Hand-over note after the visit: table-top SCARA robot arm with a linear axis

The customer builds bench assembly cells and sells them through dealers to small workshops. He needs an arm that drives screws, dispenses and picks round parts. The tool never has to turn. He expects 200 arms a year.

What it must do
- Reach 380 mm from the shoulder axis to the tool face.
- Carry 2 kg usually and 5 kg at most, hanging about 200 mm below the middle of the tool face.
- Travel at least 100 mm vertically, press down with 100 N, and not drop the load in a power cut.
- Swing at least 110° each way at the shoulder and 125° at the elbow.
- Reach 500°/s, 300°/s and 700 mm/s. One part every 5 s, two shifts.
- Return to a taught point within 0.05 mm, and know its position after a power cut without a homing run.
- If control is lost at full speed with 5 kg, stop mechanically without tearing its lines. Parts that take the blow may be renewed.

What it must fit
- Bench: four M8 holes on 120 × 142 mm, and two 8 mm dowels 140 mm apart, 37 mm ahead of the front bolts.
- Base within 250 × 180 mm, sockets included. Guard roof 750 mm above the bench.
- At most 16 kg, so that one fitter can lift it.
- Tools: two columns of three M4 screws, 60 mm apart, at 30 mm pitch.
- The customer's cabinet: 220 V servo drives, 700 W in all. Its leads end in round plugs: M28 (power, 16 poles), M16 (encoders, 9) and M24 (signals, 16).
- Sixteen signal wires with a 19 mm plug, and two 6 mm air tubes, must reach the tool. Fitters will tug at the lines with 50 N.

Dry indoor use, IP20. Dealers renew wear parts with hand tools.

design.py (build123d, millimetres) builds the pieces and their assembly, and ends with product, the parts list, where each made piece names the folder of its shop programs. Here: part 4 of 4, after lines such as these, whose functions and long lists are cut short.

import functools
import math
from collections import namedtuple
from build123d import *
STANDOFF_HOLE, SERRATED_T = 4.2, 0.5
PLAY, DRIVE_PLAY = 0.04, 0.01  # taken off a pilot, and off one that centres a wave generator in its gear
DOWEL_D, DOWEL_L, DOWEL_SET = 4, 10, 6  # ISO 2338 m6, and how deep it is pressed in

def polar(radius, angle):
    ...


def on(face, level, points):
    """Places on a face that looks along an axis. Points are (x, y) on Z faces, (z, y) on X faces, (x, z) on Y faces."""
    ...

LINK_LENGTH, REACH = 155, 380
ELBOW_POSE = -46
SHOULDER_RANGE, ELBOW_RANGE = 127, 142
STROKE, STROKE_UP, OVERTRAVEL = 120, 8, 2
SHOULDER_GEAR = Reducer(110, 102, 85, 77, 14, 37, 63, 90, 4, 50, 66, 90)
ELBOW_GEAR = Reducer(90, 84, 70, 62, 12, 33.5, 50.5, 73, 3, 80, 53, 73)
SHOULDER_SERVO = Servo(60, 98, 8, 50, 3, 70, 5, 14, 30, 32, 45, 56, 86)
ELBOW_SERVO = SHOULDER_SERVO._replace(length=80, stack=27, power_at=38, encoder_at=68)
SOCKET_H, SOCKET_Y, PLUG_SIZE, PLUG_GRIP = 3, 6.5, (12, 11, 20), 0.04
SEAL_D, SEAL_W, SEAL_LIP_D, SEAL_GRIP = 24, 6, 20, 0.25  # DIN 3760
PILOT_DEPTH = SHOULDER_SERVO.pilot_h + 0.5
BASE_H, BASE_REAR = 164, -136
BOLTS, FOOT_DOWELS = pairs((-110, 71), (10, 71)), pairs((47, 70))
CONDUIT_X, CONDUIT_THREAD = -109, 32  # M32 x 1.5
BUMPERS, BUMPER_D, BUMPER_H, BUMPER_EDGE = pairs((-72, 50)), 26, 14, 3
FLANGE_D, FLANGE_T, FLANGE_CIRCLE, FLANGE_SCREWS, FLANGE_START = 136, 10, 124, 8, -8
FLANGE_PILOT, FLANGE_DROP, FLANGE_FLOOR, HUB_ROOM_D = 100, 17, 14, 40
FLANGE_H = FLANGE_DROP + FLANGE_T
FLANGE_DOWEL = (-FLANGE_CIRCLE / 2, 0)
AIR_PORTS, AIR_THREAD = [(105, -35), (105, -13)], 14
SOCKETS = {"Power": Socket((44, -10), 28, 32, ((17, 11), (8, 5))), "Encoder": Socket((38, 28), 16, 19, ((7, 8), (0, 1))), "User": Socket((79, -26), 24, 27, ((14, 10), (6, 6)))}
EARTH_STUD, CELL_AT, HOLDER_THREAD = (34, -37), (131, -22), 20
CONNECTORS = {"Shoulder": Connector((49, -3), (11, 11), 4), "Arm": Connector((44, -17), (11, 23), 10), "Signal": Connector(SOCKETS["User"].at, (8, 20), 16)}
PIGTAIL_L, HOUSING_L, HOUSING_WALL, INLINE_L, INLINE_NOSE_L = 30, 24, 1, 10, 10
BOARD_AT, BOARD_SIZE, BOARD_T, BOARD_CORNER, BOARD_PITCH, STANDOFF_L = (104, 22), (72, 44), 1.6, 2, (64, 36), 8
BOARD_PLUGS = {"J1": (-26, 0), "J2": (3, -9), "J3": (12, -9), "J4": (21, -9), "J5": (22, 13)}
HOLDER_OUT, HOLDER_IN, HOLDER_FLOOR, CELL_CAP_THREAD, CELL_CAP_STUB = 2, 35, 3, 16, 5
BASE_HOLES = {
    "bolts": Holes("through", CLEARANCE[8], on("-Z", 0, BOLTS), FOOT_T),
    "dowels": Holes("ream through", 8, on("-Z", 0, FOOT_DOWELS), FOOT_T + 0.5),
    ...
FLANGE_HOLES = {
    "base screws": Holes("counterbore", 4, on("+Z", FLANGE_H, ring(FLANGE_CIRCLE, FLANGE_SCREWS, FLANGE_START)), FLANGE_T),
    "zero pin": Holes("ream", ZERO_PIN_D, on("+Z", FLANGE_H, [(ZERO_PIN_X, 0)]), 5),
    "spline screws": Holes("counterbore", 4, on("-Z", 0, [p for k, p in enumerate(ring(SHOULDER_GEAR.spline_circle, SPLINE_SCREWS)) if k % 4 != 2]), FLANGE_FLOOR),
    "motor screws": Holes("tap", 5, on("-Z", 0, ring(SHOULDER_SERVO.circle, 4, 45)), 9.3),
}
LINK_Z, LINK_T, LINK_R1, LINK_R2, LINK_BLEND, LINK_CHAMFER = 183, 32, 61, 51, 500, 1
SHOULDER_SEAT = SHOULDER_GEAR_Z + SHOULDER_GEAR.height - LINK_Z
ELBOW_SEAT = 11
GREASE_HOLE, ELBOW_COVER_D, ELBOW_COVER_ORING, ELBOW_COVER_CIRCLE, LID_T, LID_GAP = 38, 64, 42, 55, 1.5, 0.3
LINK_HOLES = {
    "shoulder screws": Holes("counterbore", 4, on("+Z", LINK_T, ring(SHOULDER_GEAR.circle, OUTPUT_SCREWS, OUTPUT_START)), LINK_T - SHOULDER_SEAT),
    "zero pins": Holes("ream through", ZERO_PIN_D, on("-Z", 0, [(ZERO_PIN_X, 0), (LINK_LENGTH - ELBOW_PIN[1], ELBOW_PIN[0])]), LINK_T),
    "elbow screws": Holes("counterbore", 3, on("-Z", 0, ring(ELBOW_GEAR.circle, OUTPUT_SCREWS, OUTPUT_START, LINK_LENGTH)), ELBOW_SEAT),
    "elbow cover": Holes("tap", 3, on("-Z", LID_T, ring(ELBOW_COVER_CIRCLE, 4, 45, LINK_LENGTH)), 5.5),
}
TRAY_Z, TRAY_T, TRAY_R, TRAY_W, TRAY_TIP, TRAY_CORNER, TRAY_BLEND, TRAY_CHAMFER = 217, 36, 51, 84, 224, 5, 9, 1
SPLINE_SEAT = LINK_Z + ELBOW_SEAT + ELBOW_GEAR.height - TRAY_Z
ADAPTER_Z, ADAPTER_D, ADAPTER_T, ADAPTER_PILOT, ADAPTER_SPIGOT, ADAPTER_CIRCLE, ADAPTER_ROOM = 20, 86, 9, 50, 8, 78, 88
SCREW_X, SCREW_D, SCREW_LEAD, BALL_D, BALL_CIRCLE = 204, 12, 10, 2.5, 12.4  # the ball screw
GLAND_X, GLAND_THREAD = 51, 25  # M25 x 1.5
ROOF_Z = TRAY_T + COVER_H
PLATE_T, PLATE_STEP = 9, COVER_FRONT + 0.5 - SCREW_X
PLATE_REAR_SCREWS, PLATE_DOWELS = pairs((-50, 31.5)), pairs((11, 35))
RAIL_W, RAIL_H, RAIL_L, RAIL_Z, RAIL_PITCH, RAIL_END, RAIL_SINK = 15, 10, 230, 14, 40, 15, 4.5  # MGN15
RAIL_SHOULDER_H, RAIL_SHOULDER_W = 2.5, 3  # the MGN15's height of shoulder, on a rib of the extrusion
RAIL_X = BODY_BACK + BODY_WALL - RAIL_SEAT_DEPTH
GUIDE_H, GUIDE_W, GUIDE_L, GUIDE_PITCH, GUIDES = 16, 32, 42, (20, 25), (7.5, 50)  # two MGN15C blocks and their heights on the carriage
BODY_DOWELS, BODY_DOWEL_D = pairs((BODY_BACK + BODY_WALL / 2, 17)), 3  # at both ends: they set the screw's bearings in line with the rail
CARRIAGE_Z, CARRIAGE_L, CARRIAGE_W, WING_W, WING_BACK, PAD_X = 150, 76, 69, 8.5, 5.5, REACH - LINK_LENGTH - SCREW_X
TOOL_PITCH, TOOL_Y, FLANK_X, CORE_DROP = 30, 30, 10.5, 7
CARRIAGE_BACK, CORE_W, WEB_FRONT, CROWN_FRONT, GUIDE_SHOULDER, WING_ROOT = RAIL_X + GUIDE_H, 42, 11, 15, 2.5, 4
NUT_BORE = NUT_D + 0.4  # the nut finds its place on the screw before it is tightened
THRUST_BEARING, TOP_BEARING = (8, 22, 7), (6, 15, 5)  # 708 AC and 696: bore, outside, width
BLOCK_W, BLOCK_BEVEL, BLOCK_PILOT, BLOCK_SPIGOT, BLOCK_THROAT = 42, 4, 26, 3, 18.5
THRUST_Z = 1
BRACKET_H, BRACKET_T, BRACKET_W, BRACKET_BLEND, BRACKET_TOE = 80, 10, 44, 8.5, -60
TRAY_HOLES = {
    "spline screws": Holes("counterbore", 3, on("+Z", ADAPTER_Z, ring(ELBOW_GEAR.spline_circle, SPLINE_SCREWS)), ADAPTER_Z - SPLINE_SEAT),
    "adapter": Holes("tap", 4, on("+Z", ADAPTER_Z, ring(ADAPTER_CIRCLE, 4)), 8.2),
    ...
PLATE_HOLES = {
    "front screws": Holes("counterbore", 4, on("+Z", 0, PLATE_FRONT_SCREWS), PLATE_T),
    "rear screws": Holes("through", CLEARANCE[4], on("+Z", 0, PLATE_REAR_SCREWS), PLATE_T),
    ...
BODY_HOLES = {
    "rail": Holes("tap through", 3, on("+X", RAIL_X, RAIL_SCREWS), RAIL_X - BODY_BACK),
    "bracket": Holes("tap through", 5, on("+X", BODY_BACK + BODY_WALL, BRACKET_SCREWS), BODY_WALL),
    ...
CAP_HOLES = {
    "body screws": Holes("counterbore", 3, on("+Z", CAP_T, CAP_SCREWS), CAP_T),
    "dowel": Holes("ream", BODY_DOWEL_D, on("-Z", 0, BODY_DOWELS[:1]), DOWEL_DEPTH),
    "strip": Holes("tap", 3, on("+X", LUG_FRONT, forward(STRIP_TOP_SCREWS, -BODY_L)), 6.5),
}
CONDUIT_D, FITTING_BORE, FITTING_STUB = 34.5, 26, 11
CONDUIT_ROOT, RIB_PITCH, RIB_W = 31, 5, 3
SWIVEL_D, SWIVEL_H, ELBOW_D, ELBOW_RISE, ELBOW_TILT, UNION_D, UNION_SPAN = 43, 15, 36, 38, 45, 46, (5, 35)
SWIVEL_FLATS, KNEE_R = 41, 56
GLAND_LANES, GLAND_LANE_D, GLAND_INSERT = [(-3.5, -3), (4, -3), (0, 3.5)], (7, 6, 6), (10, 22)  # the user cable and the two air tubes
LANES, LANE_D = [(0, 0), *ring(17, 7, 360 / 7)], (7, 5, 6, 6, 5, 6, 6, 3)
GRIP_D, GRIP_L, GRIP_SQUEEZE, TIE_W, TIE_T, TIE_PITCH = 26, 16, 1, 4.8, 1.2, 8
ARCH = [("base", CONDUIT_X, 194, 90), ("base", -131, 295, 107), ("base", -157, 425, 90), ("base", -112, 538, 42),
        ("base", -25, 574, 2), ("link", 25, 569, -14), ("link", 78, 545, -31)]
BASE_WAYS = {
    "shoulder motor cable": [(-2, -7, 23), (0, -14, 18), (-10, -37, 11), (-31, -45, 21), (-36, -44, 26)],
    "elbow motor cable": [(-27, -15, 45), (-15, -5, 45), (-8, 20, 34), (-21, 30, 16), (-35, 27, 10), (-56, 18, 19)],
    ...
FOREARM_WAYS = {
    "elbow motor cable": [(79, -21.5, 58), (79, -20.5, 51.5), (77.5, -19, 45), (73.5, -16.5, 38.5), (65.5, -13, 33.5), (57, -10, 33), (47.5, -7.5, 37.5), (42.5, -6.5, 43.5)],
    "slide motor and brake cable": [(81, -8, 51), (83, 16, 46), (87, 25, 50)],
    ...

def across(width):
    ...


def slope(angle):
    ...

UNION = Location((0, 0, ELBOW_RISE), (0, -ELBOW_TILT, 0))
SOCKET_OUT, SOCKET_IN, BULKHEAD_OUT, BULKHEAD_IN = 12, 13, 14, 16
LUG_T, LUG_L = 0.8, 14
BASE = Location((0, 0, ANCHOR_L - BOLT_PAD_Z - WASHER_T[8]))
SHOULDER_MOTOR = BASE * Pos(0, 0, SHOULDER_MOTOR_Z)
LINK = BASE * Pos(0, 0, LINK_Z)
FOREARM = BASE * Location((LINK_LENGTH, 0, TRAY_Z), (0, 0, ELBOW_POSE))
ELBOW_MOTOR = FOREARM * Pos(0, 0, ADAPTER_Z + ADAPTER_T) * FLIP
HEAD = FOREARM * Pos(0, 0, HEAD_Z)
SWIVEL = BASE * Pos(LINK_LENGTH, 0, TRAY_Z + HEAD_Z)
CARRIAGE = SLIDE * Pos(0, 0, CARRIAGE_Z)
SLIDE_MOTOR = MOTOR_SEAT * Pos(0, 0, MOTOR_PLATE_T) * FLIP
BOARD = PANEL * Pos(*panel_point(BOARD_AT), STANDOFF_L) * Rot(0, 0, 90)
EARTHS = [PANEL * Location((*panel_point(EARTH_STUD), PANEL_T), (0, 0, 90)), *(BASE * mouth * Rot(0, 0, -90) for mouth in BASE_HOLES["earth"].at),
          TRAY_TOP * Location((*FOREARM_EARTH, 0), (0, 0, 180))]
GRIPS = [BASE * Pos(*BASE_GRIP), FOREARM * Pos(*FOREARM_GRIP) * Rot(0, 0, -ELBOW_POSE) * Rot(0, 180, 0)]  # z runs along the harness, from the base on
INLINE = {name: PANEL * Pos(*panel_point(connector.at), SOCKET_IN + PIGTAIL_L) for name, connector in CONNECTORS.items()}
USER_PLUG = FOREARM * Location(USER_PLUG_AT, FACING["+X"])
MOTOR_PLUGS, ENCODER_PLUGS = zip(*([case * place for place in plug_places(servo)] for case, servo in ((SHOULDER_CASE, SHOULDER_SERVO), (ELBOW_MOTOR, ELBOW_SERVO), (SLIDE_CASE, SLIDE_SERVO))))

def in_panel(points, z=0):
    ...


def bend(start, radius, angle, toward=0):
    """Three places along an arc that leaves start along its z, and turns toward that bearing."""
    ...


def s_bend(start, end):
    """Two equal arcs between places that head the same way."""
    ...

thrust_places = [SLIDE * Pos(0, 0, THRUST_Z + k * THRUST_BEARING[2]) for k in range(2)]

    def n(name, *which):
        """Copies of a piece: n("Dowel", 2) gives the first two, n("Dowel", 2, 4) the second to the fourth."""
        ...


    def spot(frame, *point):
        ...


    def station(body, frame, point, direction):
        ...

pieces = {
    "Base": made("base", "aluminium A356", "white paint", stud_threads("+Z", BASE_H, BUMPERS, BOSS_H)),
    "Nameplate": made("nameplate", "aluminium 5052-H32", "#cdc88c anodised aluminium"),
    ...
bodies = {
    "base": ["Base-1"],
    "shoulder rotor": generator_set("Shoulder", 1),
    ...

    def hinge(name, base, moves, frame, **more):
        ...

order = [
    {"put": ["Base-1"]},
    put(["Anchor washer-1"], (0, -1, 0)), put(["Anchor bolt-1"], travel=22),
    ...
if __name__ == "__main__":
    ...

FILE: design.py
    def arch(u=0, v=0):
        """The conduit's way from fitting to fitting, or that of a line that lies u and v off its middle."""
        def beside(body, x, z, angle):
            (dx, dz), (nx, nz) = polar(1, angle), polar(u, angle - 90)
            return station(body, BASE, (x + nx, v, z + nz), (dx, 0, dz))
        x, _, z = spot(BASE.inverse() * SWIVEL * UNION, 0, 0, UNION_SPAN[1] - 8)
        return [beside(*row) for row in (*ARCH, ("swivel", x, z, -ELBOW_TILT))]

    def trunk(lane):
        """From grip to grip; lane 0 is the conduit's middle, 1 to 7 lie round it. All twist is drawn in the swivel's bore"""
        def beside(body, places):
            return [station(body, place, (*LANES[lane], 0), (0, 0, 1)) for place in places]
        through, down = Pos(0, 0, GRIP_L), Rot(0, 180, 0)
        knee = SWIVEL * UNION * Pos(0, 0, KNEE_R * slope(ELBOW_TILT / 2)) * down
        return [*beside("base", [GRIPS[0], *s_bend(GRIPS[0] * through, BASE * Pos(CONDUIT_X, 0, BASE_H - FITTING_STUB))]), *arch(*LANES[lane]),
                *beside("swivel", [knee, *bend(knee, KNEE_R, ELBOW_TILT)]),
                *beside("forearm", [*s_bend(SWIVEL * Pos(0, 0, -FITTING_STUB) * down, GRIPS[1]), GRIPS[1] * through])]

    def from_panel(port, depth, offset=(0, 0)):
        return station("base", in_panel([port])[0], (*offset, depth), (0, 0, 1))

    def board_plug(reference, direction):
        return station("base", BOARD, (*BOARD_PLUGS[reference], BOARD_T + 1), (0, 0, direction))

    def into(plugs, k, way_in=1):
        """A plug's cable comes in along the motor: toward the shaft, or from it."""
        return station("forearm" if k > 1 else "base", plugs[k - 1], (PLUG_SIZE[0] / 2, 0, -way_in * PLUG_SIZE[2] / 2), (0, 0, way_in))

    def earth_end(k, direction):
        return station("forearm" if k == len(EARTHS) else "base", EARTHS[k - 1], (LUG_L, 0, SERRATED_T + 2), (direction, 0, direction / 2))

    def inline(name, z, y=0):
        return station("base", INLINE[name], (0, y, z), (0, 0, 1))

    def in_forearm(point, direction):
        return station("forearm", FOREARM, point, direction)

    def through_gland(lane, radius, toward):
        """Up through the gland, and over toward the far side."""
        foot, top = (HEAD * Pos(GLAND_X, 0, z) * Pos(*GLAND_LANES[lane]) for z in (-FITTING_STUB, GLAND_INSERT[1]))
        return [station("forearm", place, (0, 0, 0), (0, 0, 1)) for place in (foot, top, *bend(top, radius, 90, toward))]

    def laid(frame, start, points, end):
        """The stations between two others; at each point the line heads along the arc through its neighbours."""
        places = [Vector(start[1]), *(Vector(spot(frame, *point)) for point in points), Vector(end[1])]
        return [[start[0], list(b), list(((b - a).normalized() * (c - b).length + (c - b).normalized() * (b - a).length).normalized())]
                for a, b, c in zip(places, places[1:], places[2:])]

    def cable(name, d, finish, *through):
        return {"name": name, "d": d, "finish": finish, "through": list(through)}

    def lead(name, d, finish, start, end):
        """A line that stays in the base."""
        return cable(name, d, finish, start, *laid(BASE, start, BASE_WAYS[name], end), end)

    def line(name, lane, finish, start, end, *beyond):
        """A line of the harness: its slack in the base, its free length, and its tail in the forearm."""
        free = trunk(lane)
        return cable(name, LANE_D[lane], finish, start, *laid(BASE, start, BASE_WAYS[name], free[0]), *free, *laid(FOREARM, free[-1], FOREARM_WAYS[name], end), end, *beyond)

    def ribs():
        """The conduit's corrugation: rings along its way, each carried with the nearer end of its span."""
        for (body, start, leaving), (next_body, end, arriving) in zip(arch(), arch()[1:]):
            handle = math.dist(start, end) / 3
            span = Bezier(Vector(start), Vector(start) + Vector(leaving) * handle, Vector(end) - Vector(arriving) * handle, Vector(end))
            count = round(span.length / RIB_PITCH)
            for share in ((k + 0.5) / count for k in range(count)):
                rib = span.location_at(share)
                yield cable("rib of the conduit", CONDUIT_D, "black plastic", *(station(body if share < 0.5 else next_body, rib, (0, 0, z), (0, 0, 1)) for z in across(RIB_W)))

    power, encoders, user = (shell.at for shell in SOCKETS.values())
    MATED_L = HOUSING_L + INLINE_L
    # Supply, all from the cabinet (230 V, 1 kVA, 10 A breaker). Its two-channel emergency stop is of category 1: the drives brake at peak torque (0.15 s
    # and 44 degrees at the shoulder), then lose their torque and the slide's brake closes. On a fault or a power cut, relays short the motors' windings.
    #   drive 1, 3 x 220 V, 2.8 A (8.4 peak): power socket, 4-pole connector, shoulder motor cable (4 x 0.75 mm2)
    #   drive 2, 3 x 220 V, 1.5 A (4.5 peak): power socket, 10-pole connector, elbow motor cable (4 x 0.5 mm2)
    #   drive 3, 3 x 220 V, 1.1 A (3.3 peak), and its brake output, 24 V 0.3 A: power socket, 10-pole connector, slide motor cable (6 x 0.5 mm2)
    #   5 V 0.5 A and three RS-485 pairs: encoder socket, encoder trunk, board J1; from J2, J3, J4 to the three encoders; the board carries the screens through
    #   3.6 V, 0.1 mA: backup cell, board J5, and on to the encoders' turn counters; the board's capacitor feeds them for 25 minutes without a cell
    #   24 V user signals, 16 x 0.2 mm2: user socket, 16-pole connector, user cable, user plug; air at 6 bar: two push-in bulkheads, two 6 mm tubes
    #   earth: power socket, rib in the base; from the rib to the rear plate's stud and to the screw in the tray; each motor has an earth core in its cable
    # The lines in the conduit are torsion-rated, 180 degrees a metre. Laid untwisted in the straight arm, they turn 181 degrees at most in the 1.03 m from
    # grip to grip, where none is bent tighter than 7.5 diameters. Beyond the grips they stand still, and are bent to 3 diameters.
    cables = [  # the plugs on the board and the ends in the sockets are left out
        cable("corrugated conduit AD34.5", CONDUIT_ROOT, "black plastic", *arch()),
        cable("shoulder pigtail", 6, "orange rubber", from_panel(power, SOCKET_IN, (4, 4)), inline("Shoulder", 0)),
        cable("elbow pigtail", 6, "orange rubber", from_panel(power, SOCKET_IN, (-4, 4)), inline("Arm", 0, 6)),
        cable("slide pigtail", 6, "orange rubber", from_panel(power, SOCKET_IN, (-4, -4)), inline("Arm", 0, -6)),
        cable("user pigtail", 7, "black rubber", from_panel(user, SOCKET_IN), inline("Signal", 0)),
        lead("shoulder motor cable", 6, "orange rubber", inline("Shoulder", MATED_L), into(MOTOR_PLUGS, 1)),
        line("elbow motor cable", 6, "orange rubber", inline("Arm", MATED_L, 6), into(MOTOR_PLUGS, 2, -1)),
        line("slide motor and brake cable", 5, "orange rubber", inline("Arm", MATED_L, -6), into(MOTOR_PLUGS, 3, -1)),
        lead("encoder trunk", 5.5, "green rubber", from_panel(encoders, SOCKET_IN), board_plug("J1", -1)),
        lead("shoulder encoder cable", 5, "green rubber", board_plug("J2", 1), into(ENCODER_PLUGS, 1)),
        line("elbow encoder cable", 1, "green rubber", board_plug("J3", 1), into(ENCODER_PLUGS, 2, -1)),
        line("slide encoder cable", 4, "green rubber", board_plug("J4", 1), into(ENCODER_PLUGS, 3, -1)),
        lead("backup cell lead", 2, "red rubber", from_panel(CELL_AT, HOLDER_IN), board_plug("J5", -1)),
        lead("earth lead", 3, "green rubber", from_panel(power, SOCKET_IN, (4, -4)), earth_end(4, -1)),
        lead("rear plate earth lead", 3, "green rubber", earth_end(1, 1), earth_end(2, -1)),
        line("forearm earth lead", 7, "green rubber", earth_end(3, 1), earth_end(5, -1)),
        line("user cable", 0, "black rubber", inline("Signal", MATED_L), *through_gland(0, 25, 61),
             in_forearm((70, 58, ROOF_Z), (0, -0.1, -1)), in_forearm((110, 56, 145), (1, 0, -0.6)),
             station("forearm", USER_PLUG, (0, 0, 0), (0, 0, 1))),
        line("orange air tube", 3, "#e0703c plastic", from_panel(AIR_PORTS[0], BULKHEAD_IN), *through_gland(1, 21, 61),
             in_forearm((60, 63, ROOF_Z), (-0.4, 1.1, -1)), in_forearm((140, 64, 143), (1, 0, -0.2)),
             in_forearm((195, 58, 159), (1, 0, 0.9)), in_forearm((208, 58, 180), (0.5, 0, 1))),
        line("blue air tube", 2, "#2c56b8 plastic", from_panel(AIR_PORTS[1], BULKHEAD_IN), *through_gland(2, 20, 87),
             in_forearm((53, 60, ROOF_Z), (0.1, 0.1, -1)), in_forearm((70, 54, 110), (0.2, 0, -1)),
             in_forearm((115, 54, 74), (1, 0, 0)), in_forearm((208, 58, 100), (1, 0, 0.5))),
        *ribs(),  # the conduit is drawn as a core with rings on it
    ]

    def pose(shoulder, elbow, heading=None):
        """Joint values for angles from the stretched arm; the swivel lies along the link, or along the heading given."""
        return {"shoulder": shoulder, "elbow": elbow - ELBOW_POSE, "conduit swivel": round((shoulder if heading is None else heading) - shoulder - elbow + ELBOW_POSE)}

    def swivel_end(side):
        """With both joints at their ends, the conduit draws the swivel round until it points at the base's fitting."""
        x, y = polar(LINK_LENGTH, side * SHOULDER_RANGE)
        return pose(side * SHOULDER_RANGE, side * ELBOW_RANGE, math.degrees(math.atan2(y, x - CONDUIT_X)))["conduit swivel"]

    def drawing(seating, register, *features):
        """The seating face and the register are the datums."""
        return {"general": "ISO 2768-mK", "datums": [seating, register["at"]], "features": [register, *features]}

    def fit(at, size="H7", position=None):
        return {"at": list(at), "size": size, "ra": 1.6, **({"position": position} if position else {})}

    def pins(holes):
        return [{**fit((mouth * Pos(0, 0, -2)).position, position=0.04), "d": holes.size} for mouth in holes.at]

    def level(at, place=0.03):
        return {"at": list(at), "place": place}

    def slot_flank(mouth, aside):
        """The side of a dowel's slot, which clocks the piece."""
        return level((mouth * Pos(*aside, -2)).position, 0.04)

    LOW = STROKE_UP - STROKE
    product = {
        "name": "Three-axis SCARA robot arm with linear axis",
        "yearly": 200,
        "pieces": pieces,
        "bodies": bodies,
        "joins": [
            ["Nameplate-1", "Base-1", "glue"], ["Rating label-1", "Cover strip-1", "glue"], ["Warning label-1", "Cover strip-1", "glue"],
            ["Slide buffer-1", "Bearing retainer, thread lock-1", "glue"], ["Slide buffer-2", "Top cap-1", "glue"],
            *([f"Bumper-{k}", copy, "glue"] for k, copy in enumerate((*n("Shoulder stud, thread lock", 2), "Elbow stud, thread lock-1"), 1)),
            ["Shaft seal-1", "Shoulder flange-1", "press"], ["Shaft seal-2", "Elbow adapter-1", "press"],
            ["Gland insert-1", "Gland-1", "press"],  # the gland's cap squeezes it
            *([copy, held, "tie"] for name, *strapped in (("Base cable tie", "Base-1", "Harness grip-1"), ("Cable tie", "Conduit frame-1", "Harness grip-2"))
              for copy in n(name, 2) for held in strapped),
            ["E-clip-1", "Ball screw-1", "snap"],
            # Dowels are m6 in H7, drawn size on size and shut in by the mating piece
            *([copy, "Tray-1", "press"] for copy in n("Dowel", 2)), ["Dowel-3", "Base-1", "press"], *([copy, "Slide body-1", "press"] for copy in n("Body dowel", 4)),
            *([copy, "Rear plate-1", "press"] for copy in (*n("Standoff", 4), "Earth stud-1")),  # self-clinching, knurls not drawn
            *([f"{kind} plug-{k}", f"{joint} motor-1", "press"]  # each is held by its latch
              for kind in ("Motor", "Encoder") for k, joint in enumerate(("Shoulder", "Elbow", "Slide"), 1)),
            *([f"{name} line plug-1", f"{name} line socket-1", "press"] for name in CONNECTORS),  # likewise
        ],
        "joints": [
            # With both turned to the same side, the controller takes 0.7 degrees off the elbow's limit for each degree of shoulder beyond 45
            # (85 are left at 127). The forearm then stays 10 mm from the conduit. The tool's lines on its flank touch it beyond about 115 degrees
            # of shoulder, until they are clipped close to the cover; the clips are not drawn yet.
            hinge("shoulder", "base", "link", LINK, range=[-SHOULDER_RANGE, SHOULDER_RANGE]),
            hinge("elbow", "link", "forearm", FOREARM, range=[-ELBOW_RANGE - ELBOW_POSE, ELBOW_RANGE - ELBOW_POSE]),
            {"name": "slide", "type": "slide", "on": "forearm", "moves": "carriage", "at": spot(CARRIAGE, RAIL_X + RAIL_H / 2, 0, sum(GUIDES) / 2), "axis": [0, 0, 1], "range": [LOW, STROKE_UP]},
            hinge("shoulder rotor", "base", "shoulder rotor", SHOULDER_MOTOR),
            hinge("elbow rotor", "forearm", "elbow rotor", ELBOW_MOTOR),
            hinge("screw", "forearm", "screw", thrust_places[1]),
            hinge("slide rotor", "forearm", "slide rotor", SLIDE_MOTOR),
            hinge("conduit swivel", "forearm", "swivel", SWIVEL, slack=True,  # it has no stop: the conduit leads it through this range
                  range=[swivel_end(1), swivel_end(-1)]),
        ],
        "stops": [{"joint": "slide", "at": LOW - OVERTRAVEL, "between": ["Carriage-1", "Slide buffer-1"]},
                  {"joint": "slide", "at": STROKE_UP + OVERTRAVEL, "between": ["Ball nut-1", "Slide buffer-2"]}],
        "couples": [
            {"follows": "shoulder rotor", "drive": "shoulder", "ratio": -SHOULDER_GEAR.ratio, "between": ["Shoulder wave generator-1", "Shoulder flexspline-1"], "unit": True},
            {"follows": "elbow rotor", "drive": "elbow", "ratio": ELBOW_GEAR.ratio, "between": ["Elbow wave generator-1", "Elbow flexspline-1"], "unit": True},
            {"follows": "screw", "drive": "slide", "ratio": -360 / SCREW_LEAD, "between": ["Ball screw-1", "Ball nut-1"], "unit": True},
            {"follows": "slide rotor", "drive": "screw", "between": ["Motor pulley-1", "Screw pulley-1"], "belt": "Belt-1"},
        ],
        "drives": [
            {"joint": "shoulder", "by": ["Shoulder motor-1", "Shoulder rotor-1"], "rated": 39, "peak": 98, "speed": 600},
            {"joint": "elbow", "by": ["Elbow motor-1", "Elbow rotor-1"], "rated": 34, "peak": 74, "speed": 375},
            {"joint": "slide", "by": ["Slide motor-1", "Slide rotor-1"], "rated": 180, "peak": 530, "speed": 830, "brake": True},
        ],
        "tools": [{"on": "Carriage-1", "at": spot(CARRIAGE, PAD_X, 0, CARRIAGE_L / 2), "payload_kg": 5}],
        "cables": cables,
        "order": order,
        "show": [
            {"move": {"slide": -100}, "seconds": 0.6}, {"move": {"slide": 0}, "seconds": 0.5},
            {"move": pose(45, 60), "seconds": 1.3}, {"move": {"slide": LOW + 3}, "seconds": 0.6}, {"move": {"slide": 0}, "seconds": 0.5},
            {"move": pose(-35, -85), "seconds": 1.5}, {"move": {"slide": -80}, "seconds": 0.5}, {"move": {**pose(0, ELBOW_POSE), "slide": 0}, "seconds": 1},
        ],
        "tolerances": {
            "Base": drawing([BOLTS[0][0], 0, 0], fit([FLANGE_PILOT / 2, 0, BASE_H - 5]), level([BUMPERS[0][0], 0, BASE_H]), *pins(BASE_HOLES["flange dowel"])),
            "Shoulder flange": drawing([0, FLANGE_CIRCLE / 2 - 6, FLANGE_DROP], fit([SHOULDER_GEAR.spline / 2, 0, FLANGE_H - 5], "H6"), fit([SHOULDER_SERVO.pilot / 2, 0, 2], "H6", 0.025),
                                       fit([SEAL_D / 2, 0, PILOT_DEPTH + 3], "H8"), fit([(FLANGE_PILOT - PLAY) / 2, 0, FLANGE_DROP / 2], "js7"), level([HUB_ROOM_D / 2 + 5, 0, FLANGE_FLOOR]),
                                       *pins(FLANGE_HOLES["zero pin"]), slot_flank(on("-Z", FLANGE_DROP, [FLANGE_DOWEL])[0], (0, DOWEL_D / 2))),
            "Link": drawing([0, 0, SHOULDER_SEAT], fit([SHOULDER_GEAR.outer / 2, 0, 5]), fit([LINK_LENGTH + ELBOW_GEAR.outer / 2, 0, LINK_T - 5], position=0.04),
                            level([LINK_LENGTH + GREASE_HOLE / 2 + 5, 0, ELBOW_SEAT]), *pins(LINK_HOLES["zero pins"])),
            "Tray": drawing([ADAPTER_PILOT / 2 + 0.7, 0, SPLINE_SEAT], fit([ELBOW_GEAR.spline / 2, 0, 5], "H6"), fit([ADAPTER_PILOT / 2, 0, ADAPTER_Z - 3], "H6", 0.025),
                            level([SCREW_X - 20, PLATE_DOWELS[1][1], TRAY_T]), *pins(TRAY_HOLES["zero pin"]), *pins(TRAY_HOLES["dowels"])),
            "Elbow adapter": drawing([0, ADAPTER_PILOT / 2 + 5, ADAPTER_T], fit([(ADAPTER_PILOT - DRIVE_PLAY) / 2, 0, ADAPTER_T + 1.5], "js6"), fit([ELBOW_SERVO.pilot / 2, 0, 2], "H6", 0.025),
                                     fit([SEAL_D / 2, 0, PILOT_DEPTH + 3], "H8"), level([0, ELBOW_SERVO.pilot / 2 + 5, 0])),
            "Bearing block": drawing([0, BLOCK_W / 2 - 2, 0], fit([THRUST_BEARING[1] / 2, 0, THRUST_Z + 5]), fit([(BLOCK_PILOT - PLAY / 2) / 2, 0, -1], "js7", 0.03),
                                     level([BLOCK_THROAT / 2 + 1, 0, THRUST_Z])),
            "Slide plate": drawing([BRACKET_TOE, 0, 0], fit([BLOCK_PILOT / 2, 0, -PLATE_T / 2]), *pins(PLATE_HOLES["body dowel"]), *pins(PLATE_HOLES["dowels"]),
                                   slot_flank(on("+Z", 0, BODY_DOWELS)[1], (BODY_DOWEL_D / 2, 0)), slot_flank(on("-Z", -PLATE_T, PLATE_DOWELS)[1], (DOWEL_D / 2, 0))),
            "Slide body": {"general": "ISO 2768-mK", "datums": [[RAIL_X, 0, RAIL_Z], [RAIL_X + RAIL_SHOULDER_H / 2, -RAIL_W / 2, RAIL_Z]], "features": pins(BODY_HOLES["dowels"])},
            "Top cap": drawing([RAIL_X, 0, 0], fit([TOP_BEARING[1] / 2, 0, -1]), *pins(CAP_HOLES["dowel"])),
            "Carriage": drawing([CARRIAGE_BACK, 0, CARRIAGE_L / 2], level([CARRIAGE_BACK - 1, -GUIDE_W / 2, CARRIAGE_L / 2]), fit([0, NUT_BORE / 2, CARRIAGE_L - 5], "H9", 0.05),
                                *(level([PAD_X, y, CARRIAGE_L / 2 + TOOL_PITCH / 2], 0.05) for y in (-TOOL_Y, TOOL_Y))),
        },
        "stands": False,
        "mounted": ["Base-1", "Anchor bolt-1"],
        "spec": {"grams": 12800, "volts": 220, "watts": 700, "ip": 20},
    }
